We build welding cells for metal fabrication shops that weld frames, tanks and pipework in small batches. The shops cannot find enough welders, and their parts are often too large for the small robots on offer. We need a floor-standing six-axis arc welding robot arm to sell from our catalogue. The control cabinet exists already and stands apart.

The arm works two shifts indoors, among spatter and grinding dust. It reaches into clamps and fixtures, so a torch cable hanging outside the forearm or wrist would snag. The wire feeder must ride on the arm. It is live at welding voltage. Shops crane the arm into place in one piece, and their own fitters service it.

| Need | Target or limit |
|---|---|
| Yearly volume | 300 |
| Payload, torch included | 6 kg |
| Reach, base axis to wrist centre | 2,008 mm |
| Turn about the base; forearm roll | ±170°; ±155° |
| Speed: base, shoulder, elbow | 190°/s |
| Speed: forearm roll, wrist bend; tool roll | 400°/s; 700°/s |
| Load moment: forearm roll, wrist bend; tool roll | 10 N m; 5.5 N m |
| Repeatability at the nozzle | ±0.1 mm |
| Torch cable to be carried | 27 mm thick |
| Feeder load on its mount | 150 N |
| Mass with feeder and torch | at most 350 kg |
| Floor plate | four M16 on a 300 mm square |
| Torch mount | 45 mm spigot, six M4 on a 58 mm circle |
| Factory cost without cabinet | under €16,000 |

The designer's answer:

**What 2 m of reach asks of the shoulder**

The worst case is the arm stretched level with 6 kg at the flange. I put the shoulder axis 160 mm ahead of the base axis and the elbow 760 mm beyond it. The wrist centre lies 1,066 mm along a forearm that runs 220 mm above the elbow axis. The reach is 160 + 760 + √(220² + 1,066²) = 2,008 mm.

From estimated link masses, gravity asks about 914 N m of the shoulder. A spring balancer would relieve it, but it needs room behind the shoulder, where the arm swings back by up to 100°, and it adds cost and service. I leave it out and use a reducer rated at 1,078 N m, with the drive held to 980. That leaves 66 N m.

This margin settles the forearm's material. The tube has about 1.28 litres of metal. In iron it would weigh 5.7 kg more than in aluminium, and 5.7 × 9.81 × 1.28 m = 72 N m would use up the margin. So the castings from the elbow outward are aluminium. Base, turret and lower arm are iron, which is cheap and stiff, and the 350 kg limit allows it.

**Keeping the torch cable inside**

Outside the forearm, a 27 mm cable widens the swept space and drags at every roll. I lead it through the roll joint. A hollow strain wave unit with a 46 mm bore takes a sleeve, and the guides at the sleeve's ends have a 39 mm bore. Two motor leads of 7.5 mm share the hole and leave 31 mm free.

At the wrist I compare two layouts:

| Choice | Gain | Loss |
|---|---|---|
| Fork on both sides of the wrist | supported at both ends | a second arm and bearing, wider among fixtures |
| Arm on one side | one side open to the cable | all load on one bearing |

The single side wins, because the hollow reducer has its own main bearing.

The motors for wrist bend (J5) and tool roll (J6) could sit at the elbow and drive through nested tubes. Those would crowd the cable and need long bearings and more gears. In the forearm, the two motors cost the elbow only (1.3 × 0.82 + 1.0 × 0.74) × 9.81 = 18 N m. A J6 motor on the hand itself would need a lead across the wrist's 271° of bend. With both motors in the forearm, no motor lead crosses J5 or J6.

**Six drives**

| Axis | Ratio | Motor at full speed | Asked at the joint | Rated / peak |
|---|---|---|---|---|
| J1 base | 121 | 3,830 rpm | acceleration | 650 / 1,950 N m |
| J2 shoulder | 161 | 5,100 rpm | 914 N m, estimate | 980 / 2,690 |
| J3 elbow | 126 | 3,990 rpm | about 250 N m, estimate | 340 / 1,000 |
| J4 roll | 75 | 5,000 rpm | 10 N m | 66 / 200 |
| J5 bend | 75 | 5,000 rpm | 10 N m | 16 / 34 |
| J6 tool | 46.7 | 5,440 rpm | 5.5 N m | 6.5 / 14 |

J1 turns roughly 130 kg m² at full stretch. Its peak gives 1,950 / 130 = 15 rad/s², or full speed in about 0.22 s.

J1 to J3 use cycloidal reducers for shock load, J4 and J5 strain wave units for their hollow bores. All have their own main bearings. J2 and J3 have the motor on the axis. At J1 that would block the cable way, so the motor stands beside it and a 24-tooth pinion drives a 79-tooth hollow gear.

J6 runs by belt to a shaft through the J5 unit, then through mitre gears and a 16 to 84 spur pair. Each of the last two meshes is set to 0.02 mm of backlash: the spur pair by an eccentric sleeve, the mitres by a shim. At the flange that is 0.02/42 + 0.02/(12.5 × 5.25) = 0.8 mrad, or 0.05 mm at a nozzle 60 mm off the axis. The price is that J5 also turns J6, by 0.19° per degree, which the controller must take out.

**Cables that twist through the base**

The arm's harness (21 mm) and four motor leads rise through a tube in J1. They run free for 500 mm from the deck to grips on a fence beside the shoulder: 170 / 0.5 = ±340°/m. Cable rated at ±180°/m would need 0.94 m, which is not there, so I specify ±360°/m. The two leads through J4 twist over about 0.6 m, or ±260°/m, and take the same grade.

The harness loops in conduit over the shoulder, runs inside the lower arm and loops again round the elbow to a plug block. Two sockets of different size take the cabinet's cables, so they cannot be swapped.

**Links, stops and the live feeder**

Between its hubs the lower arm is 158 mm wide and about 101 mm deep. Between its two webs it is a closed box, because the forearm's sideways loads twist it and an open channel would give far more. Two hand holes under a cover let the core stand and the harness be fitted. Laid on dry, the cover would let grinding dust in to the harness, so it must lie on liquid sealant, which isn't in the model yet and which fitters must renew each time they open it.

Buffers stop J2, J3 and J4 just past their ranges. At J1 a lug meets a 20 mm steel bar near 171°. In a crash the bar bends and is replaced, which spares the castings. J5 and J6 have controller limits only.

The feeder stands on an 8 mm steel bracket, with a 4 mm phenolic plate and bushed screws between. Its insulation must be measured with dust on it. At 150 N the bracket's neck sees about 150 × 125 / (58 × 8²/6) = 30 MPa.

**Pieces, materials and processes at 300 a year**

| Pieces | Material | Process and what it asks |
|---|---|---|
| Base | grey iron | sand cast with draft, milled, pilot ground |
| Turret | grey iron | printed sand cores, no draft; pilots ground |
| Lower arm | ductile iron | cored sand casting, both hubs drilled in one set-up |
| Elbow housing, forearm tube, wrist arm, wrist housing | A356 | printed sand cores, milled |
| Wrist cover | A356 | sand cast over one core, rim faced |
| J1 gears, pinion shaft, ring gear | 16MnCr5 | turned, hobbed, case hardened |
| Tool flange, cable tube, cross shaft | C45 | turned; seal tracks hardened and ground |
| J4 and J5 pulleys, J4 sleeve, J4 adapter, bearing cap | 6061-T6 | turned or milled |
| Covers, motor plates, brackets | steel sheet and plate, 5052 | laser cut, some bent |
| J4 belt cover | ABS | injection moulded, no slides |
| Hose holders | PA12 | nylon powder printing |
| Lead guides | acetal | turned |

Printed cores suit this volume. The complex castings need no core boxes, and inner walls can stand square.

The main bought parts are motors with brakes and absolute encoders, reducers, belts, the other belt pulleys, mitre gears, bearings, seals, connectors, buffers, feeder and torch.

**Building and servicing it**

1. Cable tube and stop bar go into the base. The J1 reducer goes into the turret, and the turret onto the base. The J1 motor follows.
2. The J2 reducer, lower arm and J2 motor follow.
3. The elbow is built on the bench with its J3 reducer and J4 drive, then bolted on. The J3 motor follows.
4. J4 adapter, sleeve and belt cover go on, then the forearm tube.
5. The wrist is built and its gears set on the bench, then dowelled to the tube.
6. Finished looms, covers, brackets, feeder and torch come last.

Belts change without pulling pulleys, because the motors slide inward. The J4 belt takes longer: the torch cable and the two wrist leads run through its loop and must be drawn out first. The encoder battery is behind the socket plate. Gauge-pin holes reset each axis. Three M10 eyes take the crane sling, with J2 60° back and the forearm folded down. Each is rated at 230 kg upright; its share on the slanted legs must be worked out.

**Check against the brief**

| Target | Verdict |
|---|---|
| Volume 300 | not shown; the processes suit it, but the suppliers' capacity must be confirmed |
| Payload 6 kg | to be tested; J2 has 7% in hand on estimated masses, to be summed again from the heavier links, and at 6 kg the 10 N m limit puts the load's centre at most 10 / (6 × 9.81) = 0.17 m from the wrist axis, 70 mm past the flange |
| Reach | met, 2,008 mm |
| Base ±170°, roll ±155° | met in travel; cable life to be tested, with J1's cables at 340 of 360°/m |
| Speeds | to be tested, J6 also with J5 moving, when its motor needs up to 6,040 rpm; J2's motor runs at 5,100 of its 6,000 rpm, and the other motors' limits must be confirmed first |
| Load moments | J4 and J5 met, with 66 and 16 N m rated; J6 to be tested, since the drag of its two lip seals must fit between 5.5 and the rated 6.5 N m |
| Repeatability ±0.1 mm | not shown; the last two J6 meshes take 0.05 mm, and J1's 0.1 mm of backlash takes 0.1 / 79 / 36.75 × 2,008 = 0.07 mm at full reach. Together that is 0.12 mm of play, or ±0.06 mm, to which the reducers' lost motion must be added before the test |
| Torch cable 27 mm | met, 31 mm free |
| Feeder 150 N | met, about 30 MPa where S235 yields at 235 |
| Mass 350 kg | met: 286 kg budgeted; the links add up to about 303 kg, to be weighed |
| Floor plate, torch mount | met: four 18 mm holes for M16 on a 300 mm square; 45 mm bore, six M4 on a 58 mm circle |
| Spatter and dust | to be tested; three cover plates have gaskets, the lower arm's cover still needs its sealant and the gear rooms have seals. The arm must be tested in spatter and dust before release, also for wear of the cables that twist in the open behind the shoulder |
| Two shifts | not shown; the life of reducers, belts and mitre gears must be worked out from a duty cycle |
| Cost | not costed; served by iron links, printed cores, laser-cut plates and no balancer |

Two weak spots remain. With J2 more than 80° back and the forearm folded down, the tube pushes the harness conduit aside. Near 100° back the conduit leans on the J1 motor. Both stay open: the conduit must be rerouted or shielded there before release.

design.py (build123d, millimetres) builds the pieces and their assembly, and ends with product, the parts list, where each made piece names the folder of its shop programs. Its other words: bodies: what moves as one, the first standing still; joins: how the copies of a body hold; joints: a tree, each at 0 in the pose drawn; couples: gears, screws, belts and cables; cables: drawn only; order: each copy with the way it comes from, and how far; show: about six seconds of the product at work; stands: false if it is held, hung or bolted down; mounted: what a wall, door or bench holds; yearly: how many are made in a year; spec: the ratings, loads, sizes and flows of such a product; drives: what moves each axis; tools: tool points with their payload; unit: two parts of one bought reducer or screw. Part 1 of 6:

FILE: design.py
"""Six-axis arc welding robot: 6 kg payload, 2,008 mm reach, hollow single-sided wrist.

Base and turret are drawn in the floor's frame, the lower arm about J2, elbow and tube about
the J4 line above J3 (-y forward), wrist arm and wrist housing about the wrist centre.
"""

import math
from functools import cache
from typing import NamedTuple

from build123d import *


# ---------------------------------------------------------------- kinds of sizes

COARSE = {3: 0.5, 4: 0.7, 5: 0.8, 6: 1, 8: 1.25, 10: 1.5, 12: 1.75, 16: 2}
CLEAR = {3: 3.4, 4: 4.5, 5: 5.5, 6: 6.6, 8: 9, 10: 11, 12: 13.5}
CAP_HEAD = {3: (5.5, 2.5), 4: (7, 3), 5: (8.5, 4), 6: (10, 5), 8: (13, 6), 10: (16, 8), 12: (18, 10)}  # ISO 4762: head, key
BUTTON_HEAD = {3: (5.7, 1.65, 2), 4: (7.6, 2.2, 2.5), 5: (9.5, 2.75, 3), 6: (10.5, 3.3, 4)}  # ISO 7380: head, height, key
DRILL_POINT = 140
CENTRE = (0, 0)


def mouth(face, level, spot):
    """The place on a face such as "+X" that lies at level along that axis; its z looks out of the metal."""
    k = "XYZ".index(face[1])
    point, normal = list(spot), [0, 0, 0]
    point.insert(k, level)
    normal[k] = 1 if face[0] == "+" else -1
    return Plane(point, x_dir=(0, 1, 0) if k == 0 else (1, 0, 0), z_dir=normal).location


def polar(radius, angle, centre=CENTRE):
    return centre[0] + radius * math.cos(math.radians(angle)), centre[1] + radius * math.sin(math.radians(angle))


def bolt_circle(d, count, start=0, centre=CENTRE):
    return [polar(d / 2, start + 360 * k / count, centre) for k in range(count)]


def grid(across, up, centre=CENTRE):
    return [(centre[0] + a * across / 2, centre[1] + b * up / 2) for a, b in ((-1, -1), (1, -1), (1, 1), (-1, 1))]


def oblong(width, height, radius, centre=CENTRE):
    return [(*corner, radius) for corner in grid(width, height, centre)]


def turned_by(spots, angle, centre=CENTRE):
    return [(*polar(math.hypot(a, b), math.degrees(math.atan2(b, a)) + angle, centre), *radius) for a, b, *radius in spots]


def round_end(before, centre, radius, after):
    """Two corners that lead an outline from before, anticlockwise round a circle, to after."""
    def touch(point, side):
        return math.degrees(math.atan2(point[1] - centre[1], point[0] - centre[0]) + side * math.acos(radius / math.dist(point[:2], centre)))
    start = touch(before, 1)
    quarter = (touch(after, -1) - start) % 360 / 4
    return [(*polar(radius / math.cos(math.radians(quarter)), start + k * quarter, centre), radius) for k in (1, 3)]


class Seat(NamedTuple):
    """A machined round pocket with a lead-in."""
    face: str
    level: float
    at: tuple
    d: float
    depth: float
    lead: float = 0.8

    @property
    def floor(self):
        return self.level - self.depth if self.face[0] == "+" else self.level + self.depth

    def step(self, d, depth, lead=0):
        """The next, smaller pocket in this one's floor."""
        return Seat(self.face, self.floor, self.at, d, depth, lead)

    def places(self):
        return [mouth(self.face, self.level, self.at)]

    def section(self):
        rim = [(self.d / 2 + self.lead, 0)] if self.lead else []
        return [(0, 0), *rim, (self.d / 2, -self.lead), (self.d / 2, -self.depth), (0, -self.depth)]


class Holes(NamedTuple):
    """Like holes in one face. pitch: tapped; head: a counterbore's diameter and depth. A spot may also be a place of its own."""
    face: str
    level: float
    spots: list
    d: float
    depth: float
    pitch: float = 0
    through: bool = False
    head: tuple = ()
    reamed: bool = False
    runout: float = 1  # drilled past the reamer's end
    passage: float = 0  # drilled on past the thread
    point: float = DRILL_POINT

    @property
    def drill(self):
        return round((self.d - self.pitch) * 10 + 0.01) / 10

    @property
    def drilled(self):
        """Depth of the drill's full diameter."""
        return self.depth if self.through else self.depth + 2 * self.pitch + self.runout * self.reamed + self.passage

    def places(self, lift=0):
        return [(s if isinstance(s, Location) else mouth(self.face, self.level, s)) * Pos(0, 0, lift) for s in self.spots]

    def section(self):
        r, core = self.d / 2, self.drill / 2 - 0.1 * self.reamed
        top = [(self.head[0] / 2, 0), (self.head[0] / 2, -self.head[1]), (r, -self.head[1])] if self.head else [(r, 0)]
        if self.through:
            return [(0, 0), *top, (r, -self.depth), (0, -self.depth)]
        pilot = [(core, -self.depth), (core, -self.drilled)] if self.drilled > self.depth else []
        return [(0, 0), *top, (r, -self.depth), *pilot, (0, -self.drilled - core / math.tan(math.radians(self.point / 2)))]


class Groove(NamedTuple):
    """A groove in a face, for the O-ring of that bore."""
    face: str
    level: float
    at: tuple
    bore: float

    @property
    def radius(self):
        return (self.bore + O_RING_CORD) / 2

    def places(self):
        return [mouth(self.face, self.level, self.at)]

    def section(self):
        width, depth = O_RING_GROOVE
        return grid(width, depth, (self.radius, -depth / 2))


def tapped(face, level, spots, m, depth, **more):
    return Holes(face, level, spots, m, depth, **{"pitch": COARSE.get(m), **more})


def clearance(face, level, spots, m, depth, head=()):
    return Holes(face, level, spots, CLEAR[m], depth, through=True, head=head)


def mastering(face, level, spot, d, depth, through=False):
    """One of two reamed holes across a joint, which a gauge pin enters together at the encoder's reference angle."""
    return Holes(face, level, [spot], d, depth, through=through, reamed=True)


class Cycloidal(NamedTuple):
    """A two-stage cycloidal reducer. Its output face is z = 0; its flange seats on the side of the input."""
    ratio: float
    output: float
    bore: float
    length: float
    body: float
    flange: float
    flange_from: float
    flange_to: float
    case_spots: list
    case_m: int
    output_spots: list
    output_m: int


class StrainWave(NamedTuple):
    """A hollow strain wave unit. Its flange seats on z = 0 and its output looks up."""
    ratio: float
    flange: float
    flange_t: float
    case_spots: list
    case_m: int
    body: float
    depth: float
    output: float
    output_z: float
    output_spots: list
    output_m: int
    shaft: float
    bore: float
    input: float
    input_z: float
    input_spots: list
    input_m: int


class Key(NamedTuple):
    """DIN 6885 A."""
    width: float
    height: float
    length: float
    depth: float  # in the shaft

    def top(self, shaft):
        return shaft / 2 - self.depth + self.height

    def middle(self, shaft, end):
        return end - min(4, shaft // 4) - self.length / 2


class Entry(NamedTuple):
    """A split frame whose grommets seal and grip the cables, over a window that their plugs pass. lanes: (place, diameter)."""
    size: tuple
    corner: float
    window: tuple
    spots: list
    m: int
    lanes: list


class Socket(NamedTuple):
    """A heavy-duty connector's bulkhead housing: its place on the plate, the cut-out, the screws' pattern, and whether its insert is male."""
    at: tuple
    cut_out: tuple
    holes: tuple
    male: bool


class Clip(NamedTuple):
    """A rubber-lined P-clip for that diameter."""
    bore: float

    @property
    def radius(self):
        return self.bore / 2 + 2.3

    @property
    def reach(self):
        """From the cable to the screw."""
        return self.bore / 2 + 6.5


class Buffer(NamedTuple):
    d: float
    height: float
    m: int
    stud: float


class Servo(NamedTuple):
    """An AC servo motor with brake and encoder. Its face is z = 0 and its shaft looks up."""
    frame: float
    length: float
    cap: float
    cap_l: float
    flange_t: float
    pilot: float
    pilot_h: float
    pcd: float
    m: int
    shaft: float
    shaft_l: float
    key: Key
    flying_lead: bool = False  # one hybrid cable, moulded in, that leaves the back along the axis and has the plug at its far end

    def spots(self, centre=CENTRE, turn=0):
        return bolt_circle(self.pcd, 4, 45 + turn, centre)


class InputGear(NamedTuple):
    """A cycloidal reducer's input gear: its sleeve, where that starts on the motor's shaft, its stem, and its draw screw."""
    sleeve: float
    start: float
    stem: float
    m: int
    reach: float  # of the sleeve into the carrier


class Gear(NamedTuple):
    module: float
    teeth: int
    backlash: float
    shift: float = 0

    @property
    def pitch_r(self):
        return self.module * self.teeth / 2

    @property
    def tip_r(self):
        return self.pitch_r + (1 + self.shift) * self.module


class ToothForm(NamedTuple):
    """An HTD belt's pitch, how far its back and its land lie from the pitch line, and the pulley's groove."""
    pitch: float
    back: float
    land: float
    groove_w: float
    groove_depth: float

    def pitch_r(self, teeth):
        return teeth * self.pitch / (2 * math.pi)

    def tip_r(self, teeth):
        return self.pitch_r(teeth) - self.land


class Belt(NamedTuple):
    """A round-tooth belt from the driven pulley at the origin to the motor's, which lies toward angle. slacken: how far the motor slides in for the belt to be put on."""
    form: ToothForm
    teeth: int
    driven: int
    driver: int
    angle: float
    slacken: float

    @property
    def radii(self):
        return [self.form.pitch_r(n) for n in (self.driven, self.driver)]

    @property
    def centres(self):
        r1, r2 = self.radii
        b = self.teeth * self.form.pitch - math.pi * (r1 + r2)
        return (b + math.sqrt(b * b - 8 * (r1 - r2) ** 2)) / 4

    @property
    def motor(self):
        return polar(self.centres, self.angle)

    @property
    def slant(self):
        return math.asin((self.radii[0] - self.radii[1]) / self.centres)

    @property
    def phases(self):
        """The angle at which a groove of each pulley takes a tooth."""
        top, run, pitch = math.pi / 2 - self.slant, self.centres * math.cos(self.slant), self.form.pitch
        return [self.angle + math.degrees(a) for a in (top + pitch / 2 / self.radii[0], top - (pitch / 2 - run) % pitch / self.radii[1])]


class Bent(NamedTuple):
    """A bracket with one bend: the foot lies before x = 0, the leg beyond the bend; holes are (x, y, d)."""
    t: float
    width: float
    foot: float
    leg: float
    angle: float
    foot_holes: list
    leg_holes: list


# ---------------------------------------------------------------- skeleton

J2_Y, J2_Z = -160, 515
ARM_L = 760
ELBOW_OFFSET = 220
FOREARM_L = 1066
FLANGE_L = 100
DROOP = 44  # the forearm below level, with the flange looking straight down
SHOULDER = (J2_Y, J2_Z)
ARM_TOP = (0, ARM_L)
ELBOW_PIVOT = (0, -ELBOW_OFFSET)

ARM = Pos(0, J2_Y, J2_Z)
ELBOW = ARM * Pos(0, 0, ARM_L) * Rot(DROOP, 0, 0) * Pos(0, 0, ELBOW_OFFSET)
FORE = ELBOW * Pos(0, -FOREARM_L, 0)
HAND = Pos(FORE.position)

DRAFT = 1.2
PLAY = 0.04  # off the diameter of a spigot or a sliding seat; the seats are H7
TIGHT = 0.02  # on the diameter of a pressed seat
NIP = 0.01  # the same at ball bearings
SLIP, END_FLOAT = 0.02, 1  # a floating bearing's outer ring: play on the diameter, and room along the axis
PLATE_T, MOTOR_PLATE_T = 3, 5
BEND_R = 1.5  # inside, in thicknesses
GASKET_T, GASKET_GAP = 3, 2  # closed-cell EPDM foam, squeezed by a third when the plate sits on its spacer rings
SPACER_RING, SPACER_HOLE = (5.3, 10, GASKET_GAP), 9.6  # bore, outside, height; the hole in the gasket that grips it

# ---------------------------------------------------------------- drives


def in_threes(inner, outer, spread):
    """Three groups of three screws, between a reducer's crankshafts."""
    return [polar(r, a + by) for a in (90, 210, 330) for r, by in ((inner, 0), (outer, -spread), (outer, spread))]


J1_REDUCER = Cycloidal(36.75, 176, 90, 66, 199, 250, 36, 56, bolt_circle(233, 12, 15), 10, bolt_circle(142, 9, 10), 12)
J2_REDUCER = Cycloidal(161, 182, 24, 74, 208, 244, 26, 46, bolt_circle(226, 12, 15), 10, in_threes(46, 66, 9.5), 12)
J3_REDUCER = Cycloidal(126, 112, 18, 56, 130, 159, 18, 34, bolt_circle(145, 12, 15), 6, in_threes(28, 43, 11), 8)
J4_REDUCER = StrainWave(50, 175, 14, bolt_circle(158, 12, 15), 6, 140, 40, 118, 30, bolt_circle(88, 12, 15), 6, 55, 46, 64, -48, bolt_circle(55, 6), 4)
J5_REDUCER = StrainWave(50, 84, 7, bolt_circle(74, 12, 15), 3, 64, 28.5, 54, 20, bolt_circle(40, 12, 15), 3, 24, 19 + SLIP, 32, -35.5, bolt_circle(25.5, 6), 3)
WAVE_SHAFT_PROUD, WAVE_RECESS, WAVE_INPUT_THREAD = 1, 1, 4.5  # both units: the hollow shaft's end above the output face, the recess round it, and the depth of the input's threads
J1_MOTOR = Servo(130, 175, 70, 45, 12, 110, 6, 145, 8, 22, 55, Key(6, 6, 32, 3.5))
J2_MOTOR = Servo(130, 201, 70, 62, 12, 110, 6, 145, 8, 24, 55, Key(8, 7, 32, 4))
J3_MOTOR = Servo(80, 145, 60, 30, 8, 70, 3, 90, 5, 19, 35, Key(6, 6, 20, 3.5))
J4_MOTOR = Servo(80, 108, 60, 24, 8, 70, 3, 90, 5, 19, 35, Key(6, 6, 20, 3.5), True)
J5_MOTOR = Servo(60, 86, 44, 24, 7, 50, 3, 70, 4, 11, 23, Key(4, 4, 12, 2.5), True)
J6_MOTOR = Servo(40, 112, 30, 20, 6, 30, 2.5, 46, 3, 8, 34, Key(2, 2, 10, 1.2), True)  # with its planetary head
J6_HEAD_RATIO = 5
J1_PINION, J1_WHEEL = Gear(2, 24, 0.05), Gear(2, 79, 0.05)
# At J6's peak of 14 N m the mitre gears carry 2.7 N m (810 MPa on the flank, 170 at the root), and the belt pulls 105 N of the 160 that it may
J6_PINION, J6_WHEEL, MITRE = Gear(1, 16, 0.01, 0.4), Gear(1, 84, 0.01, -0.4), Gear(1.25, 20, 0.01)  # 0.02 in each mesh, set by eccentric and shims: 3 minutes of arc at the flange
HTD_3M, HTD_5M = ToothForm(3, 0.8, 0.38, 2, 1.3), ToothForm(5, 1.2, 0.57, 3.3, 2.2)
BELT_W, BELT_TAKE_UP, PULLEY_W, PULLEY_FLANGE_T = 9, 2, 10, 0.8
J4_BELT, J5_BELT, J6_BELT = Belt(HTD_5M, 94, 48, 32, 10, 2), Belt(HTD_3M, 211, 42, 28, 20, 6), Belt(HTD_5M, 160, 32, 18, 15.5, 8)
J1_BEARING, J4_BEARING, J6_BEARING = (80, 100, 10), (70, 90, 10), (60, 90, 13)  # bore, outside, width
CROSS_BEARING, PINION_BEARING, BEARING_FLANGE = (10, 19, 5), (8, 16, 5), (21, 1)  # the flange of the F6800 behind the cross shaft's mitre gear
J1_SEAL, J2_SEAL, J3_SEAL, J6_SEAL, J6_TOP_SEAL = (60, 80, 8), (40, 62, 7), (30, 47, 7), (70, 85, 8), (65, 75, 8)  # DIN 3760
O_RING_CORD, O_RING_GROOVE = 3, (4, 2.4)  # squeezed by a fifth
J2_INPUT, J3_INPUT = InputGear(J2_SEAL[0], 12, 29, 8, 4), InputGear(J3_SEAL[0], 6, 19, 5, 16)
HARNESS_D, LEG_D, CONDUIT_D = 21, 15, 28.5  # 48 cores in screened cables, loose in a braid; its legs to the two sockets; the corrugated conduit round its loops, bore 23
POWER_D, ENCODER_D, HYBRID_D = 11, 7, 7.5
CABLE_TWIST = 360  # degrees a metre each way, for which the leads through J1 and J4 and every cable of the harness are rated
HARNESS_CLIP, END_CLIP, LEAD_CLIP, CLIP_W, CLIP_T = Clip(CONDUIT_D), Clip(HARNESS_D), Clip(2 * HYBRID_D), 12, 1.6  # band, and both legs
J2_BUFFER, J3_BUFFER, J4_BUFFER = Buffer(40, 20, 8, 13), Buffer(30, 25, 8, 13), Buffer(20, 10, 6, 10)
J2_REAR_STOP, J3_STOPS, J4_STOP = 102, (38, -136), 158  # the buffers meet just past the ranges; J5 and J6 carry no cable, and have the controller's limits only
ARM_PIN, WRIST_PIN = 6, 4  # mastering pins

# ---------------------------------------------------------------- base

FOOT, FOOT_H, FOOT_R = 362, 36, 28
PAD_SPAN, PAD_H, SIDE_PAD, FRONT_PAD = 396, 23, 216, 154
DRUM_R, DRUM_H, DRUM_WALL, DISC_R = 193, 165, 14, 214
DECK_UNDER, DECK_TOP = 78, 104
SOCKET_BOX_W, SOCKET_BOX_Y, SOCKET_BOX_H, SOCKET_BOX_STOCK = 242, 318, 140, 5
SOCKET_Z, SOCKET_WINDOW, SOCKET_WALL_Y, SOCKET_PLATE_T = 70, (196, 96), DRUM_R + 4, 6
SOCKET_PLATE, SOCKET_W, SOCKET_LEVERS = (234, 130), 43, 57  # a housing's width, and that over its locking levers
# Size 16B with pins for the motors, size 10B with sleeves for the signals: neither cable fits the other's socket
SOCKETS = MOTOR_SOCKET, SIGNAL_SOCKET = Socket((-76, SOCKET_Z), (35, 82), (32, 103), True), Socket((-6, SOCKET_Z), (35, 62), (32, 83), False)
BOARD_AT, BOARD, BOARD_T, BOARD_HOLES, BOARD_STAND = (54, 86), (76, 50), 1.6, (68, 42), 8
BOARD_CELL_PLUG, BOARD_OUT_PLUG = (20, -19), (-26, 0)
BATTERY_AT, BATTERY, BATTERY_HOLES = (54, 44), (56, 20, 18), 66
ANCHORS = Holes("+Z", FOOT_H, grid(300, 300), 18, FOOT_H, through=True, head=(32, 2))  # for M16
BASE_DRAINS = Holes("+Z", DECK_TOP, bolt_circle(304, 4, 45), 8, DECK_TOP - DECK_UNDER, through=True)
J1_CARRIER_SEAT = Seat("+Z", DECK_TOP, CENTRE, J1_REDUCER.output, 4)
J1_FACE_GROOVE = Groove("+Z", J1_CARRIER_SEAT.floor, CENTRE, 105)
J1_TUBE_SEAT = J1_CARRIER_SEAT.step(J1_SEAL[0], 17, 0.8)
J1_TUBE_WAY = J1_TUBE_SEAT.step(52, J1_TUBE_SEAT.floor - DECK_UNDER)
J1_CARRIER_HOLES = clearance("-Z", DECK_UNDER, J1_REDUCER.output_spots, 12, J1_CARRIER_SEAT.floor - DECK_UNDER, (20, 2))
SOCKET_PLATE_TAPS = tapped("+Y", SOCKET_BOX_Y, grid(218, 114, (0, SOCKET_Z)) + bolt_circle(114, 2, 90, (28, SOCKET_Z)), 5, 10)
# The turret's lug meets the stop bar's nose near 171 degrees. The bar bears the drive's peak torque; in a crash at full speed
# it bends at its root, takes the energy within 10 degrees, and is replaced
J1_STOP_T, J1_STOP_Z, J1_STOP_Y, J1_STOP_HEAD, J1_STOP_UNDER = 20, SOCKET_BOX_H + 4, 298, (136, 34), 120
J1_STOP_HALF = [(11, DRUM_R + 1, 3), (11, 222), (15, J1_STOP_Y - J1_STOP_HEAD[1] / 2, 8), *oblong(*J1_STOP_HEAD, 4, (0, J1_STOP_Y))[1:3]]
J1_STOP_TAPS = tapped("+Z", J1_STOP_Z, [(x, J1_STOP_Y) for x in (-54, -22, 22, 54)], 12, J1_STOP_Z - J1_STOP_UNDER, through=True)
J1_STOP_HOLES = clearance("+Z", J1_STOP_T, J1_STOP_TAPS.spots, 12, J1_STOP_T)
J1_MASTER_AT = polar(183, 84)
BASE_MASTER = mastering("+Z", DRUM_H, J1_MASTER_AT, ARM_PIN, 10)
FOOT_DOWELS = Holes("-Z", 0, [(x, 90) for x in (-180, 180)], 12, 14, reamed=True)  # for the pins of the floor plate
J1_OUTLET_ANGLE, J1_OUTLET_R, J1_OUTLET_Z, J1_OUTLET_RIB = 150, 38, 84, (26, 8)  # old grease leaves under the reducer, through a rib below the deck
J1_OUTLET_SINK = Holes("+Z", J1_CARRIER_SEAT.floor, [polar(J1_OUTLET_R, J1_OUTLET_ANGLE)], 8, J1_CARRIER_SEAT.floor - J1_OUTLET_Z)
J1_OUTLET = tapped("+X", 0, [Rot(0, 0, J1_OUTLET_ANGLE) * mouth("+X", DRUM_R - 1.5, (0, J1_OUTLET_Z))], 16, 12, pitch=1.5, passage=DRUM_R - J1_OUTLET_R - 18, point=118)
SOCKET_TAPS = tapped("+Z", SOCKET_PLATE_T, [s for socket in SOCKETS for s in grid(*socket.holes, socket.at)], 4, SOCKET_PLATE_T, through=True)
BOARD_TAPS = tapped("+Z", SOCKET_PLATE_T, grid(*BOARD_HOLES, BOARD_AT), 3, SOCKET_PLATE_T, through=True)
BATTERY_TAPS = tapped("+Z", SOCKET_PLATE_T, bolt_circle(BATTERY_HOLES, 2, 0, BATTERY_AT), 3, SOCKET_PLATE_T, through=True)
EARTH_TAP = tapped("+Y", SOCKET_WALL_Y, [(-80, 96)], 5, 10)  # on a spot that is left bare
LUG_T, LUG_L, LOCK_WASHER = 0.8, 17.8, (5.1, 9.2, 1.2)
J1_TUBE_L, J1_TUBE_D = 165, J1_SEAL[0] + 0.05
J1_TUBE = [(26, 0), (J1_TUBE_D / 2, 0, 1), (J1_TUBE_D / 2, J1_TUBE_L, 1.5), (26, J1_TUBE_L, 1)]
J1_BUSH = [(23, -12, 1), (26 + TIGHT, -12, 0.5), (26 + TIGHT, 0), (30, 0), (30, 5, 1.5), (23, 5, 3.5)]  # keeps the cables off the tube's rim
BASE_ENTRY_AT = (0, 45)  # from the socket box under the deck
BASE_ENTRY = Entry((147, 58, 17), 5, (112, 36), grid(130, 32), 5, [(-48, POWER_D), (-33, POWER_D), (-12, HARNESS_D), (18, ENCODER_D), (34, ENCODER_D)])  # size 24B cut-out
BASE_ENTRY_TAPS = tapped("+Y", SOCKET_WALL_Y, turned_by(BASE_ENTRY.spots, 0, BASE_ENTRY_AT), BASE_ENTRY.m, 10)

# ---------------------------------------------------------------- turret

DISC_UNDER, DISC_TOP = 166, 200
PIN_GUIDE_UNDER = DRUM_H + 3  # the mastering pin's guide is left as cast, and sweeps over the base's rim
BARREL_R, BARREL_FROM, BARREL_TO = 132, -12, 84
COLUMN_LEFT, COLUMN_RIGHT, COLUMN_FRONT, SHELF_Z, TURRET_WALL = -82, 82, -188, 412, 11
TUB_R, TUB_TOP = 192, 298
COLUMN_BACK = (J2_Y + BARREL_R, DISC_TOP)
COLUMN_SIDE = [(COLUMN_FRONT, DISC_TOP), COLUMN_BACK, *round_end(COLUMN_BACK, SHOULDER, BARREL_R, (COLUMN_FRONT, DISC_TOP))]
COLUMN_FOOT_R = 8
COLUMN_BLEND = [(DISC_TOP - 2, 30), (300, 34), (445, 2)]  # height and radius
COLUMN_FACE = [(COLUMN_LEFT - 6, DISC_TOP), (COLUMN_RIGHT, DISC_TOP), (COLUMN_RIGHT, 660), (BARREL_FROM, 660), (BARREL_FROM, 486), (-18, SHELF_Z + 8, 50), (COLUMN_LEFT + 8, SHELF_Z - 4, 4)]
CHEEK = [(-60, DISC_TOP), (177, DISC_TOP), (177, 356, 6), (135, 372, 10), (27, 378, 22), (27, 440, 30), (-40, 500), (-60, 500)]
SIDE_BOX_X = 238
SIDE_BOX_FRONT = -158
SIDE_BOX = [(SIDE_BOX_FRONT - 9, DISC_TOP + 2), (200, DISC_TOP + 2, 5), (200, 286, 8), (28, 340, 20), (-32, 340, 20), (SIDE_BOX_FRONT - 9, 266)]
SIDE_BOX_PLAN = [(COLUMN_RIGHT - 20, SIDE_BOX_FRONT), (204, SIDE_BOX_FRONT, 150), (SIDE_BOX_X, -150), (SIDE_BOX_X, 210), (COLUMN_RIGHT - 20, 210)]
SIDE_ROOM = [(-144, 210, 8), (190, 210, 8), (190, 279, 8), (26, 330, 15), (-30, 330, 15), (-144, 267, 8)]
SIDE_WINDOW = [(-126, 222, 10), (172, 222, 10), (172, 268, 10), (100, 284, 10), (-66, 272, 10), (-126, 256, 10)]
EYE_AT, EYE_LUG_W, EYE_LUG, EYE_LUG_X = (268, 42), 40, (290, 312), 296
EYE_BAR = (72, 40, 24)
EYE_BAR_X = SIDE_BOX_X + 4
# The robot is craned on a wire sling with three legs of 2.6 m, with J2 60 degrees back and the forearm folded down: its centre of mass then lies between the eye on the side box
# and two behind the column, and the legs pass on both sides of the forearm
EYE_BOLT, EYE_RING = (10, 17), (25, 10)  # thread and its length; the ring's bore and thickness
REAR_EYES, REAR_EYE_BOSS = [(-152, -40), (-168, 150)], 16
REAR_EYE_TAPS = tapped("+Z", DISC_TOP + 14, REAR_EYES, EYE_BOLT[0], EYE_BOLT[1] + 3)
J1_LUG, J1_LUG_Z = (40, 25), 158
BUMP_AT, BUMP_Z = (178, 96), 338  # the boss on which the arm's rear buffer lands
EYE_NOTCH = (EYE_AT[1] - EYE_LUG_W / 2 - 2, EYE_AT[1] + EYE_LUG_W / 2 + 2, EYE_LUG[0] - 2)
TURRET_PLATE = [(-148, 203, 3), (199, 203, 3), (199, 285, 4), (EYE_NOTCH[1], 327), (EYE_NOTCH[1], EYE_NOTCH[2], 3), (EYE_NOTCH[0], EYE_NOTCH[2], 3), (EYE_NOTCH[0], 339), (-31, 339, 15), (-148, 275, 4)]
HOSE_PORT, HOSE_PORT_D = (81, 262), 25
GUIDE_AT, GUIDE_Z = (222, 150), 312
HOSE_GUIDE = Bent(4, 60, 66, 50, 90, [(-52, y, CLEAR[6]) for y in (-16, 16)], [(26, 0, 34)])
BRACKET_AT, BRACKET_Z = (8, -184), 648
HOSE_BRACKET = Bent(4, 38, 24, 46, 50, [(-13, y, CLEAR[5]) for y in (-10, 10)], [(34, y, 6) for y in (-10, 10)])
# The cables through J1 twist over an upright run from the deck to their grips on the fence; nothing ties or clips them between
TWIST_FROM, TWIST_L, GRIP_Y, GRIP_PITCH = DECK_UNDER + 10, 500, -8, 14
END_CLIP_Z, LEAD_CLAMP_Z, CONDUIT_CLIP_Z = (TWIST_FROM + TWIST_L + CLIP_W / 2 + k * GRIP_PITCH for k in range(3))
# The harness's conduit arches over the barrel, in the lane between this round-edged fence and the arm. The fence stands higher than the hose bracket and hides its edge.
# Its tail reaches back over the J1 tube, and carries the harness's clips on one side and the lead clamp on the other
FENCE_X, FENCE_T, FENCE_BACK, FENCE_UNDER = 29, 8, 18, 580
FENCE = [(-180, 638), (-100, FENCE_UNDER), (FENCE_BACK, FENCE_UNDER, 10), (FENCE_BACK, 624, 10), (-138, 696, 8)]
TIE_FOOT, TIE_TONGUE, TIE_TAB, TIE_HOLES = (72, 22), (56, 22), 10, 50
TIE_T, TIE_BLOCK_H = 5, 12
TURRET_TIES = [((-48, 296), 29), ((186, 248), 90)]  # middle and slope of each foot
J1_MOTOR_ANGLE = 120
J1_MOTOR_AT = polar(J1_PINION.pitch_r + J1_WHEEL.pitch_r, J1_MOTOR_ANGLE)
J1_CASE_Z = J1_CARRIER_SEAT.floor + J1_REDUCER.flange_to
GEAR_ROOM_R, GEAR_ROOM_TOP, J1_MOTOR_Z, J1_BOSS_Z = 92, 208, 245, 238
J1_CASE_SEAT = Seat("-Z", J1_CASE_Z, CENTRE, J1_REDUCER.body, 12)
J1_BEARING_SEAT = Seat("-Z", GEAR_ROOM_TOP, CENTRE, J1_BEARING[1] + SLIP, J1_BEARING[2] + END_FLOAT)  # the reducer's own bearings locate the centre gear
J1_SEAL_SEAT = J1_BEARING_SEAT.step(*J1_SEAL[1:], 0.8)
J1_TUBE_GAP = J1_SEAL_SEAT.step(63, J1_BOSS_Z - J1_SEAL_SEAT.floor)
J1_CASE_TAPS = tapped("-Z", J1_CASE_Z, J1_REDUCER.case_spots, 10, 18)
J1_MOTOR_SEAT = Seat("+Z", J1_MOTOR_Z, J1_MOTOR_AT, J1_MOTOR.pilot, 7)
J1_MOTOR_GROOVE = Groove("+Z", J1_MOTOR_Z, J1_MOTOR_AT, 118)
J1_PINION_WAY = J1_MOTOR_SEAT.step(56, J1_MOTOR_SEAT.floor - GEAR_ROOM_TOP + 3)
J1_PINION_NOOK = (30, 182)  # cored in the gear room's side: radius and floor
J1_PINION_BOSS_R = J1_PINION_NOOK[0] + TURRET_WALL
J1_MOTOR_TAPS = tapped("+Z", J1_MOTOR_Z, J1_MOTOR.spots(J1_MOTOR_AT, J1_MOTOR_ANGLE), 8, 16)
TURRET_DRAINS = Holes("+Z", DISC_TOP, [(-150, 40), (-142, -74), (46, 168), (-102, -130)], 8, 14, through=True)
J2_OUTPUT_X, J2_MOTOR_X, J2_ROOM_X = 116, -17, 30
J2_FLANGE_SEAT = Seat("+X", BARREL_TO, SHOULDER, J2_REDUCER.flange + 2, BARREL_TO - J2_OUTPUT_X + J2_REDUCER.flange_to, 0)
J2_CASE_SEAT = J2_FLANGE_SEAT.step(J2_REDUCER.body, 30, 0.8)
J2_CASE_TAPS = tapped("+X", J2_FLANGE_SEAT.floor, turned_by(J2_REDUCER.case_spots, 0, SHOULDER), J2_REDUCER.case_m, 18)
J2_MOTOR_SEAT = Seat("-X", J2_MOTOR_X, SHOULDER, J2_MOTOR.pilot, 7)
J2_SEAL_SEAT = J2_MOTOR_SEAT.step(J2_SEAL[1], 15, 0.8)
J2_GEAR_WAY = J2_SEAL_SEAT.step(44, J2_ROOM_X - J2_SEAL_SEAT.floor)
J2_MOTOR_TAPS = tapped("-X", J2_MOTOR_X, J2_MOTOR.spots(SHOULDER), 8, 16)
J2_PORTS = tapped("-X", BARREL_FROM, [polar(80, a, SHOULDER) for a in (0, 90, 180)], 8, J2_ROOM_X - BARREL_FROM, pitch=1, through=True)  # grease in
J1_PORTS = tapped("+Z", GEAR_ROOM_TOP + 14, [polar(70, a) for a in (45, 192)], 8, 14, pitch=1, through=True)  # grease in, and air out
TURRET_CLIP_SPOTS = [(GRIP_Y - END_CLIP.reach, END_CLIP_Z), (GRIP_Y - HARNESS_CLIP.reach, CONDUIT_CLIP_Z)]  # one clip for the harness, one for the end of its conduit
TURRET_CLIP_TAPS = tapped("+X", FENCE_X + FENCE_T, TURRET_CLIP_SPOTS, 5, FENCE_T, through=True)
CLIP_SPACER = (5.3, 10, 4)  # bore, outside, height: under the harness's clip, it sets the harness in line with its conduit
LEAD_CLAMP, LEAD_CLAMP_AT, LEAD_CLAMP_HOLES = (48, 20, 30), (GRIP_Y, LEAD_CLAMP_Z), 36  # grips the four leads of J1 and J2 where their twist ends
LEAD_CLAMP_WAYS = [(-7, 9, POWER_D), (7, 9, POWER_D), (-7, 22, ENCODER_D), (7, 22, ENCODER_D)]  # across, up, diameter
LEAD_BOW = 46  # from the fence to the crown of the leads' bow over the clamp
LEAD_CLAMP_TAPS = tapped("-X", FENCE_X, bolt_circle(LEAD_CLAMP_HOLES, 2, 0, LEAD_CLAMP_AT), 5, FENCE_T, through=True)
J2_MASTER_ANGLE, J2_MASTER_BOSS = -100, 7
J2_MASTER_AT, J2_MARK_AT = polar(129, J2_MASTER_ANGLE), polar(146, J2_MASTER_ANGLE)  # the pin's boss runs on as a pad under the barrel
TURRET_MASTERS = [mastering("+Z", DISC_TOP, J1_MASTER_AT, ARM_PIN, DISC_TOP - PIN_GUIDE_UNDER, True), mastering("+X", BARREL_TO, turned_by([J2_MASTER_AT], 0, SHOULDER)[0], ARM_PIN, 10)]
TURRET_PLATE_TAPS = tapped("+X", SIDE_BOX_X, [(-137, 268), (-137, 213), (27, 212), (160, 212), (130, 292), (-2, 326)], 5, 10)
TURRET_TIE_TAPS = tapped("+X", SIDE_BOX_X, [s for at, slope in TURRET_TIES for s in bolt_circle(TIE_HOLES, 2, slope, at)], 5, 10)
EYE_BAR_TAPS = tapped("+Z", EYE_LUG[1], grid(38, 22, EYE_AT), 6, EYE_LUG[1] - EYE_LUG[0], through=True)
EYE_BAR_HOLES = clearance("+Z", EYE_BAR[2], EYE_BAR_TAPS.spots, 6, EYE_BAR[2], (11, 7))
EYE_TAP = tapped("+Z", EYE_BAR[2], [EYE_AT], 10, EYE_BAR[2], through=True)
TIE_BLOCK_HOLES = clearance("+Z", TIE_BLOCK_H, bolt_circle(TIE_HOLES, 2), 5, TIE_BLOCK_H)
GUIDE_TAPS = tapped("+Z", GUIDE_Z, [(GUIDE_AT[0], GUIDE_AT[1] + y) for _, y, _ in HOSE_GUIDE.foot_holes], 6, 10)
BRACKET_TAPS = tapped("+Z", BRACKET_Z, [(BRACKET_AT[0] + y, BRACKET_AT[1]) for _, y, _ in HOSE_BRACKET.foot_holes], 5, 10)
J2_BUFFER_TAP = tapped("-Y", SIDE_BOX_FRONT, [(146, 236)], 8, 14, through=True)
J1_PINION_Z, J1_WHEEL_Z = 185, 177
J1_PINION_W, J1_PINION_L = 18, 46
J1_PINION_BLANK = [(11, 0, 0.5), (J1_PINION.tip_r, 0, 0.5), (J1_PINION.tip_r, J1_PINION_W, 0.5), (20, J1_PINION_W), (20, J1_PINION_L, 1), (11, J1_PINION_L, 0.8)]
J1_PINION_KEYWAY = (6, 13.8)  # DIN 6885 for 22
J1_PINION_TAP = tapped("+X", 20, [(0, 32)], 6, 20 - J1_PINION_KEYWAY[1], through=True)
J1_WHEEL_TEETH = (9, 25)
J1_WHEEL_BLANK = [(36, 0, 0.8), (59, 0, 0.5), (59, 9), (J1_WHEEL.tip_r, 9, 0.5), (J1_WHEEL.tip_r, 25, 0.5), (43, 25), (43, 31), (40 + NIP / 2, 31), (40 + NIP / 2, 41, 0.8), (36, 41, 0.5)]
J1_WHEEL_HOLES = clearance("+Z", 25, bolt_circle(104, 6), 6, 25, (11, 8))
J1_INPUT_TAPS = tapped("+Z", J1_WHEEL_Z - J1_CARRIER_SEAT.floor, J1_WHEEL_HOLES.spots, 6, 10, through=True)

# ---------------------------------------------------------------- lower arm

ARM_PARTING, ARM_INNER, ARM_OUTER, ARM_HUB_X = 123, 118, 219, 85
ARM_HALF, ARM_LOW_R, ARM_TOP_R, ARM_DISC_R, ARM_WALL = 79, 102, 88, 131, 15
ARM_CROWN = [(ARM_INNER - 40, -140), (143, -140), (143, -22, 130), (ARM_OUTER, 108, 110), (ARM_OUTER, 620, 110), (132, 742, 60), (132, 900), (ARM_INNER - 40, 900)]
ARM_LOW_FLOOR, ARM_FLOOR, ARM_TOP_FLOOR, ARM_TOP_POCKET_R = 136, 129, 127, 58
ARM_WEBS, ARM_WEB_T = (158, 568), 20
ARM_COVER = (134, 432)
ARM_MIDDLE = sum(ARM_WEBS) / 2
J2_STOP_LUG = [(-70, 236), (-79, 238, 4), (-100, 288, 4), (-70, 295)]
ARM_FRONT_LUG = [(-70, 611), (-94, 616, 4), (-86, 650, 4), (-70, 655)]
ARM_REAR_LUG = [(70, 742), (112, 752, 5), (116, 800, 5), (60, 818)]
ARM_BOSS_Y, ARM_BOSS_Z, ARM_BOSS = -84, 541, [(0, -22), (57, -21, 14), (57, 21, 14), (0, 22)]  # its outline starts at the parting
ARM_ROOF_T, ARM_HAND_HOLE, ARM_HAND_HOLES = 8, (66, 84), [(0, 222), (0, 504)]  # between its webs the arm is a closed box, stiff against twisting
ARM_RIB_T, ARM_STEM_X = 8, 196  # forked ribs brace the open pockets at both hubs
ARM_FORKS = [((0, ARM_WEBS[0] - 4), (78, 67), (200, 182)), ((0, 628), (70, 698), (186, 150))]  # root, end of each prong, and how high they stand there
ARM_SCREW_PAD = 3
ARM_FORK_FILL = (71, 84)  # fills the sharp nook between each lower prong and the wall
J2_BUMP = (BUMP_AT[1] - J2_Y, BUMP_Z + J2_BUFFER.height - J2_Z)  # the rear buffer's seat as it lands
J2_REAR_LUG = turned_by(oblong(52, 44, 3, (J2_BUMP[0], J2_BUMP[1] + 22)), J2_REAR_STOP)
J2_REAR_TAP = tapped("-Z", 0, [Rot(J2_REAR_STOP, 0, 0) * Pos(ARM_PARTING, *J2_BUMP) * Rot(0, -DRAFT, 0) * mouth("-Z", 0, (BUMP_AT[0] - ARM_PARTING, 0))], J2_BUFFER.m, J2_BUFFER.stud + 3)
# Two flat-faced blocks on the elbow meet polyurethane buffers on either side of one lug. An overrun at full speed, 130 J, crushes a buffer by half
# and ends near 25 kN, which is 45 MPa at a block's root
STRIKERS, STRIKER, STRIKER_FACE, STRIKER_X = [(114, 197), (114, 90)], (34, 44), 11, 112  # radius and angle about J3; width and length; the face ahead of that angle; the top
J3_BUFFER_X, J3_SEAT_OFF = 101, STRIKER_FACE + J3_BUFFER.height
J3_SEATS = [(r, angle + DROOP + stop, math.copysign(1, stop)) for (r, angle), stop in zip(STRIKERS, J3_STOPS)]  # on the arm's inner side
J3_STOP_LUG = [corner for r, angle, side in J3_SEATS for corner in turned_by([(60, side * J3_SEAT_OFF), (r + 18, side * J3_SEAT_OFF, 3), (r + 18, side * (J3_SEAT_OFF + 16), 10)], angle, ARM_TOP)[::int(side)]]
J3_BUFFER_TAPS = tapped("-Z", 0, [Pos(ARM_PARTING, *ARM_TOP) * Rot(angle, 0, 0) * Pos(0, r, side * J3_SEAT_OFF) * Rot(0, side * DRAFT, 0) * mouth("-Z" if side > 0 else "+Z", 0, (J3_BUFFER_X - ARM_PARTING, 0))
                                  for r, angle, side in J3_SEATS], J3_BUFFER.m, J3_BUFFER.stud + 2)
J3_MASTER_R, J3_MASTER_ANGLE = 100, -40  # with the forearm square to the arm
ARM_MASTERS = [mastering("-X", ARM_HUB_X, J2_MASTER_AT, ARM_PIN, ARM_PARTING + 7 - ARM_HUB_X, True), mastering("-X", ARM_HUB_X, polar(J3_MASTER_R, J3_MASTER_ANGLE, ARM_TOP), ARM_PIN, 10)]
J3_OUTPUT_X = 100
J2_FLANGE_ROOM = Seat("-X", ARM_HUB_X, CENTRE, J2_REDUCER.flange + 3, 17, 0)
J2_CASE_ROOM = J2_FLANGE_ROOM.step(J2_REDUCER.body + 4, 10)
J2_OUTPUT_SEAT = J2_CASE_ROOM.step(J2_REDUCER.output, J2_OUTPUT_X - J2_CASE_ROOM.floor, 0.8)
J3_FLANGE_ROOM = Seat("-X", ARM_HUB_X, ARM_TOP, J3_REDUCER.flange + 2, 6, 0)
J3_CASE_ROOM = J3_FLANGE_ROOM.step(J3_REDUCER.body + 4, 5)
J3_OUTPUT_SEAT = J3_CASE_ROOM.step(J3_REDUCER.output, J3_OUTPUT_X - J3_CASE_ROOM.floor, 0.8)
J2_FACE_GROOVE, J3_FACE_GROOVE = Groove("-X", J2_OUTPUT_X, CENTRE, 50), Groove("-X", J3_OUTPUT_X, ARM_TOP, 30)
J2_OUTPUT_HOLES = clearance("+X", ARM_LOW_FLOOR + ARM_SCREW_PAD, J2_REDUCER.output_spots, 12, ARM_LOW_FLOOR + ARM_SCREW_PAD - J2_OUTPUT_X, (20, 10 + ARM_SCREW_PAD))
J3_OUTPUT_HOLES = clearance("+X", ARM_TOP_FLOOR + ARM_SCREW_PAD, turned_by(J3_REDUCER.output_spots, 0, ARM_TOP), 8, ARM_TOP_FLOOR + ARM_SCREW_PAD - J3_OUTPUT_X, (14, 11 + ARM_SCREW_PAD))
ARM_PORTS = [tapped("+X", floor, [at], 8, floor - seat, pitch=1, through=True) for floor, at, seat in ((ARM_LOW_FLOOR, CENTRE, J2_OUTPUT_X), (ARM_TOP_FLOOR, ARM_TOP, J3_OUTPUT_X))]  # grease out
ARM_TOOLING = tapped("+X", ARM_FLOOR, [(24, 194), (-24, 252), (-24, 474), (-22, 534)], 8, ARM_FLOOR - ARM_INNER, through=True)  # tooling holes, shut with set screws
ARM_EARTH_TAP = tapped("+X", ARM_FLOOR + 10, [(-14, 212)], 5, 10)  # on a boss that is left bare
ARM_COVER_TAPS = tapped("+X", ARM_OUTER, [(y, z) for y in (-46, 46) for z in ARM_WEBS], 4, 10)
ARM_BOSS_TAP = tapped("-Y", ARM_BOSS_Y, [(156, ARM_BOSS_Z)], 10, 12)
ARM_WAYS = Holes("-X", ARM_INNER, [(30, 256), (30, 514)], 42, ARM_FLOOR - ARM_INNER, through=True)  # wide enough for the harness's plug
SWIVEL, SWIVEL_HOLES, SWIVEL_ANGLE, SWIVEL_TILT = (38, 26, 5), 56, 90, 30  # split conduit holder: outside, height, flange; its neck leans to the rear
SWIVEL_TAPS = tapped("-X", ARM_INNER, [s for at in ARM_WAYS.spots for s in bolt_circle(SWIVEL_HOLES, 2, SWIVEL_ANGLE, at)], 5, ARM_FLOOR - ARM_INNER, through=True)
HOLDERS = [(0, 190), (0, 528)]
HOLDER_HOLES, HOLDER_FOOT, HOLDER_RING, HOLDER_TILT = 40, 6, (30, 20, 31), 20  # ring: outside, bore, height
HOLDER_SPOTS = [s for at in HOLDERS for s in bolt_circle(HOLDER_HOLES, 2, 0, at)]

# ---------------------------------------------------------------- elbow

ELBOW_R, ELBOW_REAR, ELBOW_FRONT, ELBOW_NOSE, ELBOW_X, ELBOW_WALL = 93, -112, -257, -266, 198, 7
ELBOW_BOX = [(ELBOW_FRONT, -72, 8), (-184, -88, 25), (ELBOW_REAR, -48, 12), (ELBOW_REAR, ELBOW_R, 4), (ELBOW_FRONT, ELBOW_R, 4)]
ELBOW_ROOM = [(ELBOW_FRONT + ELBOW_WALL, -66, 6), (-185, -80, 20), (ELBOW_REAR - 14, -48, 6), (ELBOW_REAR - 14, ELBOW_R - ELBOW_WALL, 6), (ELBOW_FRONT + ELBOW_WALL, ELBOW_R - ELBOW_WALL, 6)]
ELBOW_WINDOW = [(-240, -44, 10), (-206, -40, 10), (-130, -8, 10), (-130, 50, 10), (-240, 50, 10)]
J3_BARREL_R, J3_BARREL_FROM, J3_BARREL_TO = 88, 20, 84
FEEDER_PAD_Z = -80
WEB_TOP_BLEND, WEB_SIDE_BLEND = 16, 8  # where the web takes the forearm's load from the J4 barrel

ELBOW_WEB = [(-250, -40), (-214, -138, 40), (-130, -258, 30), (-30, -300), (30, -150), (24, FEEDER_PAD_Z, 4), (ELBOW_REAR, FEEDER_PAD_Z, WEB_TOP_BLEND), (ELBOW_REAR, -40)]
ELBOW_WEB_POCKET = [(-204, -104, 10), (-124, -238, 10), (-96, -240, 6), (-70, -150, 40), (-70, -104, 6)]
ELBOW_PADS, ELBOW_PAD_Z = [(40, -143), (40, -231)], 101
JUNCTION_X, JUNCTION_AT, JUNCTION, JUNCTION_SPOTS = -96, (-166, -32), (90, 78, 34), grid(78, 66)[::2]
HARNESS_PLUG, LEAD_PLUG, PLUG_PITCH = (38, 44), (18, 34), 26  # diameter and length
UNDER_PLUGS = [(-PLUG_PITCH, HARNESS_PLUG), (7, LEAD_PLUG), (7 + PLUG_PITCH, LEAD_PLUG)]  # harness, J5, J6
REAR_PLUGS = [(k * PLUG_PITCH, LEAD_PLUG) for k in (-1, 0, 1)]  # feeder, J3's power, J3's encoder
J3_MOTOR_X, J3_ROOM_X, J4_PLATE_Y = 18, 38, ELBOW_REAR + 2
J3_FLANGE_SEAT = Seat("+X", J3_BARREL_TO, ELBOW_PIVOT, J3_REDUCER.flange + 2, J3_BARREL_TO - J3_OUTPUT_X + J3_REDUCER.flange_to, 0)
J3_CASE_SEAT = J3_FLANGE_SEAT.step(J3_REDUCER.body, 24, 0.8)
J3_CASE_TAPS = tapped("+X", J3_FLANGE_SEAT.floor, turned_by(J3_REDUCER.case_spots, 0, ELBOW_PIVOT), 6, 16)
J3_MOTOR_SEAT = Seat("-X", J3_MOTOR_X, ELBOW_PIVOT, J3_MOTOR.pilot, 4)
J3_SEAL_SEAT = J3_MOTOR_SEAT.step(J3_SEAL[1], 11, 0.8)
J3_GEAR_WAY = J3_SEAL_SEAT.step(33, J3_ROOM_X - J3_SEAL_SEAT.floor)
J3_MOTOR_TAPS = tapped("-X", J3_MOTOR_X, J3_MOTOR.spots(ELBOW_PIVOT), 5, 12)
J3_PORTS = tapped("-X", J3_BARREL_FROM, [polar(54, a, ELBOW_PIVOT) for a in (0, 90, 180)], 8, J3_ROOM_X - J3_BARREL_FROM, pitch=1, through=True)  # grease in
J4_FLANGE_SEAT = Seat("-Y", ELBOW_NOSE, CENTRE, J4_REDUCER.flange + 1, 26, 0)
J4_CASE_SEAT = J4_FLANGE_SEAT.step(J4_REDUCER.body, J4_REDUCER.depth, 0.8)
J4_CASE_TAPS = tapped("-Y", J4_FLANGE_SEAT.floor, J4_REDUCER.case_spots, 6, 14)
J4_BEARING_SEAT = Seat("+Y", ELBOW_REAR, CENTRE, J4_BEARING[1] + SLIP, 14)  # right through the wall: the reducer's own bearings locate the pulley
J4_PLATE, J4_PLATE_SPOTS, J4_PAD = oblong(116, 84, 8), grid(101, 60), (116, 74)
J4_PLATE_TAPS = tapped("+Y", J4_PLATE_Y, turned_by(J4_PLATE_SPOTS, 0, J4_BELT.motor), 5, 12)
J4_COVER_TAPS = tapped("+Y", ELBOW_REAR, [polar(59, a) for a in (112, 162, 212, 270)], 6, 14, through=True)
J4_COVER_END_TAP = tapped("+Y", ELBOW_REAR, [(150, 80)], 6, 14, through=True)
ELBOW_PAD_TAPS = tapped("+Z", ELBOW_PAD_Z, [s for at in ELBOW_PADS for s in bolt_circle(44, 2, 0, at)], 8, 8)
FEEDER_PAD_TAPS = tapped("+Z", FEEDER_PAD_Z, grid(32, 50, (52, -18)), 8, 16)
JUNCTION_TAPS = tapped("-X", JUNCTION_X, turned_by(JUNCTION_SPOTS, 0, JUNCTION_AT), 4, 10)
J4_LEAD_WAY = Holes("-X", JUNCTION_X, [(-168, -12)], 22, 18, through=True)  # the J4 motor's lead is plugged into the block's back
ELBOW_CLIP_TAPS = tapped("-X", J3_BARREL_FROM, [polar(79, 0, ELBOW_PIVOT), (-8, -112), (-56, -100)], 5, 10)  # two for the harness, one for the wrist's leads
J4_STOP_Y, J4_STOP_L = -281, 22  # the lug that the tab of the tube's adapter meets from either side
J4_STOP_SEATS = [(56, 110), (84, 86)]  # behind the tab's top and its side, as they meet
J4_STOP_LUG = [*turned_by([(84, 98, 2), (84, 74, 2)], -J4_STOP), *turned_by([(44, 110, 2), (68, 110, 2)], J4_STOP), (-114, -96, 6), (-64, -132, 6)]
J4_STOP_FOOT = [J4_STOP_LUG[0], polar(ELBOW_R - 3, 250), polar(ELBOW_R - 3, 212), *J4_STOP_LUG[3:]]
J4_BUFFER_TAPS = tapped("-Z", 0, [Rot(0, -J4_STOP, 0) * mouth("-Z", J4_STOP_SEATS[0][1], (J4_STOP_SEATS[0][0], J4_STOP_Y)),
                                  Rot(0, J4_STOP, 0) * mouth("-X", J4_STOP_SEATS[1][0], (J4_STOP_Y, J4_STOP_SEATS[1][1]))], J4_BUFFER.m, J4_BUFFER.stud + 2)
J4_MASTER_AT, J3_EAR_T = (67, 72), 20
ELBOW_MASTERS = [mastering("+X", J3_BARREL_TO, polar(J3_MASTER_R, J3_MASTER_ANGLE, ELBOW_PIVOT), ARM_PIN, J3_EAR_T, True), mastering("-Y", ELBOW_FRONT, J4_MASTER_AT, ARM_PIN, 10)]
ELBOW_TIE = ((-170, -44), 90 - DROOP)
ELBOW_STAY = Bent(TIE_T, 22, 38, 68, 90, [(x, 0, CLEAR[5]) for x in (-30, -16)], [(x, 0, 6) for x in (22, 57)])
ELBOW_STAY_AT = (-167, 58)
ELBOW_TIE_TAPS = tapped("+X", ELBOW_X, [*bolt_circle(TIE_HOLES, 2, ELBOW_TIE[1], ELBOW_TIE[0]), *(polar(x, -DROOP, ELBOW_STAY_AT) for x, _, _ in ELBOW_STAY.foot_holes)], 5, 13, through=True)
ELBOW_PLATE_TAPS = tapped("+X", ELBOW_X, [(-246, 82), (-124, 82), (-121, -38), (-246, -60)], 4, 9)
J4_BELT_Y = -93
J4_COVER_H, J4_COVER_WALL, J4_COVER_EAR, WASHER = 41, 3, 4, (6.4, 12, 1.6)
J4_COVER_HOLES = clearance("+Y", ELBOW_REAR + J4_COVER_EAR, J4_COVER_TAPS.spots + J4_COVER_END_TAP.spots, 6, J4_COVER_EAR)
J4_COVER_END, J4_COVER_SLOPE = 197, (169, 37)  # where its top begins to fall, and at what angle
V_RING_H = 7  # on the J4 sleeve, with its lip on the cover
J4_COVER_BORE = Holes("+Y", ELBOW_REAR + J4_COVER_H, [CENTRE], 46, J4_COVER_WALL, through=True)


def belt_cover_outline(inset):
    corners = [(J4_COVER_END - inset, inset - 25, 12 - inset), (J4_COVER_END - inset, 71 - inset, 12 - inset), (70 + inset / 8, 71 - inset, 30 - inset)]
    return corners + round_end(corners[-1], CENTRE, 51 - inset, corners[0])


J4_PULLEY_L = J4_BELT_Y + PULLEY_W / 2 - (J4_FLANGE_SEAT.floor - J4_REDUCER.input_z)
J4_PULLEY_R, J4_PULLEY_WEB = J4_BELT.form.tip_r(J4_BELT.driven), 12
J4_PULLEY = [(31.6, 0, 0.5), (J4_PULLEY_R, 0), (J4_PULLEY_R, PULLEY_W), (35.4, PULLEY_W), (35.4, 24), (35 + NIP / 2, 24), (35 + NIP / 2, 35), (34.7, 36), (34.7, J4_PULLEY_L + 4, 0.5),
             (J4_REDUCER.input / 2, J4_PULLEY_L + 4, 0.5), (J4_REDUCER.input / 2, J4_PULLEY_L), (23.5, J4_PULLEY_L), (23.5, J4_PULLEY_L - J4_PULLEY_WEB), (31.6, J4_PULLEY_L - J4_PULLEY_WEB)]
J4_PULLEY_HOLES = clearance("+Z", J4_PULLEY_L, J4_REDUCER.input_spots, 4, J4_PULLEY_WEB)
FEEDER_BRACKET_T = 8
FEEDER_BRACKET = [(22, -56, 8), (82, -56, 8), (82, 20, 20), (26, 84, 20), (26, 170, 8), (-40, 170, 8), (-40, 60, 20), (22, -2, 20)]
FEEDER_Y, FEEDER_GUARD_X, FEEDER_MOTOR_AT = 140, 35, (138, 0)
FEEDER_MOTOR_X = -36
GUARD_TAPS = tapped("+X", FEEDER_GUARD_X, bolt_circle(116, 2, 0, (FEEDER_Y, -26)), 4, 10)
FEEDER_SPOTS = grid(36, 60, (-8, 125))
# The feeder is at welding voltage: a plate and four bushes insulate it from the arm
FEEDER_INSULATOR, FEEDER_INSULATOR_T = oblong(76, 160, 8, (-5, 125)), 4
FEEDER_INSULATOR_HOLES = clearance("+Z", FEEDER_INSULATOR_T, FEEDER_SPOTS, 8, FEEDER_INSULATOR_T)
FEEDER_BUSH_D, FEEDER_BUSH_T, FEEDER_WASHER = 11, 3, (8.4, 16, 1.6)
FEEDER_BUSH = [(4.2, 0.3 - FEEDER_BRACKET_T), (FEEDER_BUSH_D / 2, 0.3 - FEEDER_BRACKET_T, 0.4), (FEEDER_BUSH_D / 2, 0), (11, 0), (11, FEEDER_BUSH_T), (4.2, FEEDER_BUSH_T)]
FEEDER_TAPS = tapped("-Z", FEEDER_PAD_Z + FEEDER_BRACKET_T + FEEDER_INSULATOR_T, FEEDER_SPOTS, 8, 18, through=True)

# ---------------------------------------------------------------- forearm

J4_OUTPUT_Y = J4_FLANGE_SEAT.floor - J4_REDUCER.output_z
TUBE_FROM, TUBE_TO, TUBE_FLANGE_T, TUBE_R, TUBE_BORE_R, TUBE_COLLAR_R = -290, -676, 18, 66, 59, 73
EAR_SPAN, EAR_R, EAR_HOLES = 148, 14, 120
EAR = EAR_SPAN / 2
REAR_FLANGE = [(-EAR, -EAR, EAR_R), (EAR, -EAR, EAR_R), (EAR, 100, 10), (-2, 100, 6), (-2, EAR, 12), (-EAR, EAR, EAR_R)]
REAR_FLANGE_SPOTS = [(-60, 60), (-60, -60), (60, -60), (62, 85)]
TUBE_COVER_T, TUBE_COVER_L, TUBE_COVER_ARC, TUBE_COVER_SCREWS = 2, 148, 80, (124, 28)  # screws: apart, and degrees off the middle
TUBE_COVERS = (-396, -545)
TUBE_PILOT = Seat("+Y", TUBE_FROM, CENTRE, 124, 5)
TUBE_SPIGOT_D = TUBE_PILOT.d - 0.14  # it only leads the tube onto its dowels
TUBE_REAR_HOLES = clearance("-Y", TUBE_FROM - TUBE_FLANGE_T, REAR_FLANGE_SPOTS[:3], 10, TUBE_FLANGE_T, (17, 2))
TUBE_TAB_HOLE = clearance("-Y", TUBE_FROM - TUBE_FLANGE_T, REAR_FLANGE_SPOTS[3:], 10, TUBE_FLANGE_T, (17, 10))
TUBE_MARK, TUBE_MARK_AT = (6, 14), (30, 72)  # a short rib between tab and collar
TUBE_FRONT_HOLES = clearance("+Y", TUBE_TO + TUBE_FLANGE_T, grid(EAR_HOLES, EAR_HOLES), 10, TUBE_FLANGE_T, (17, 2))
DOWEL, DOWEL_SPOTS = (6, 16), [(-66, 36), (66, -36)]
TUBE_DOWELS = Holes("-Y", TUBE_TO, DOWEL_SPOTS, DOWEL[0], 9, reamed=True)
TUBE_REAR_DOWELS = Holes("+Y", TUBE_FROM, [(20, 88), (-68, -42)], DOWEL[0], 8, reamed=True)
J4_ADAPTER_DOWELS = Holes("-Y", TUBE_FROM, TUBE_REAR_DOWELS.spots, DOWEL[0], 9, reamed=True)


def tube_cover_spots(y, radius):
    return [Rot(0, a * TUBE_COVER_SCREWS[1], 0) * mouth("+X", radius, (y + b * TUBE_COVER_SCREWS[0] / 2, 0)) for a, b in grid(2, 2)]


TUBE_COVER_TAPS = tapped("+X", 0, [s for y in TUBE_COVERS for s in tube_cover_spots(y, TUBE_R - TUBE_COVER_T)], 4, 5.4, through=True)
SLEEVE_R, SLEEVE_BORE_R, SLEEVE_L = 22.5, 21, 216
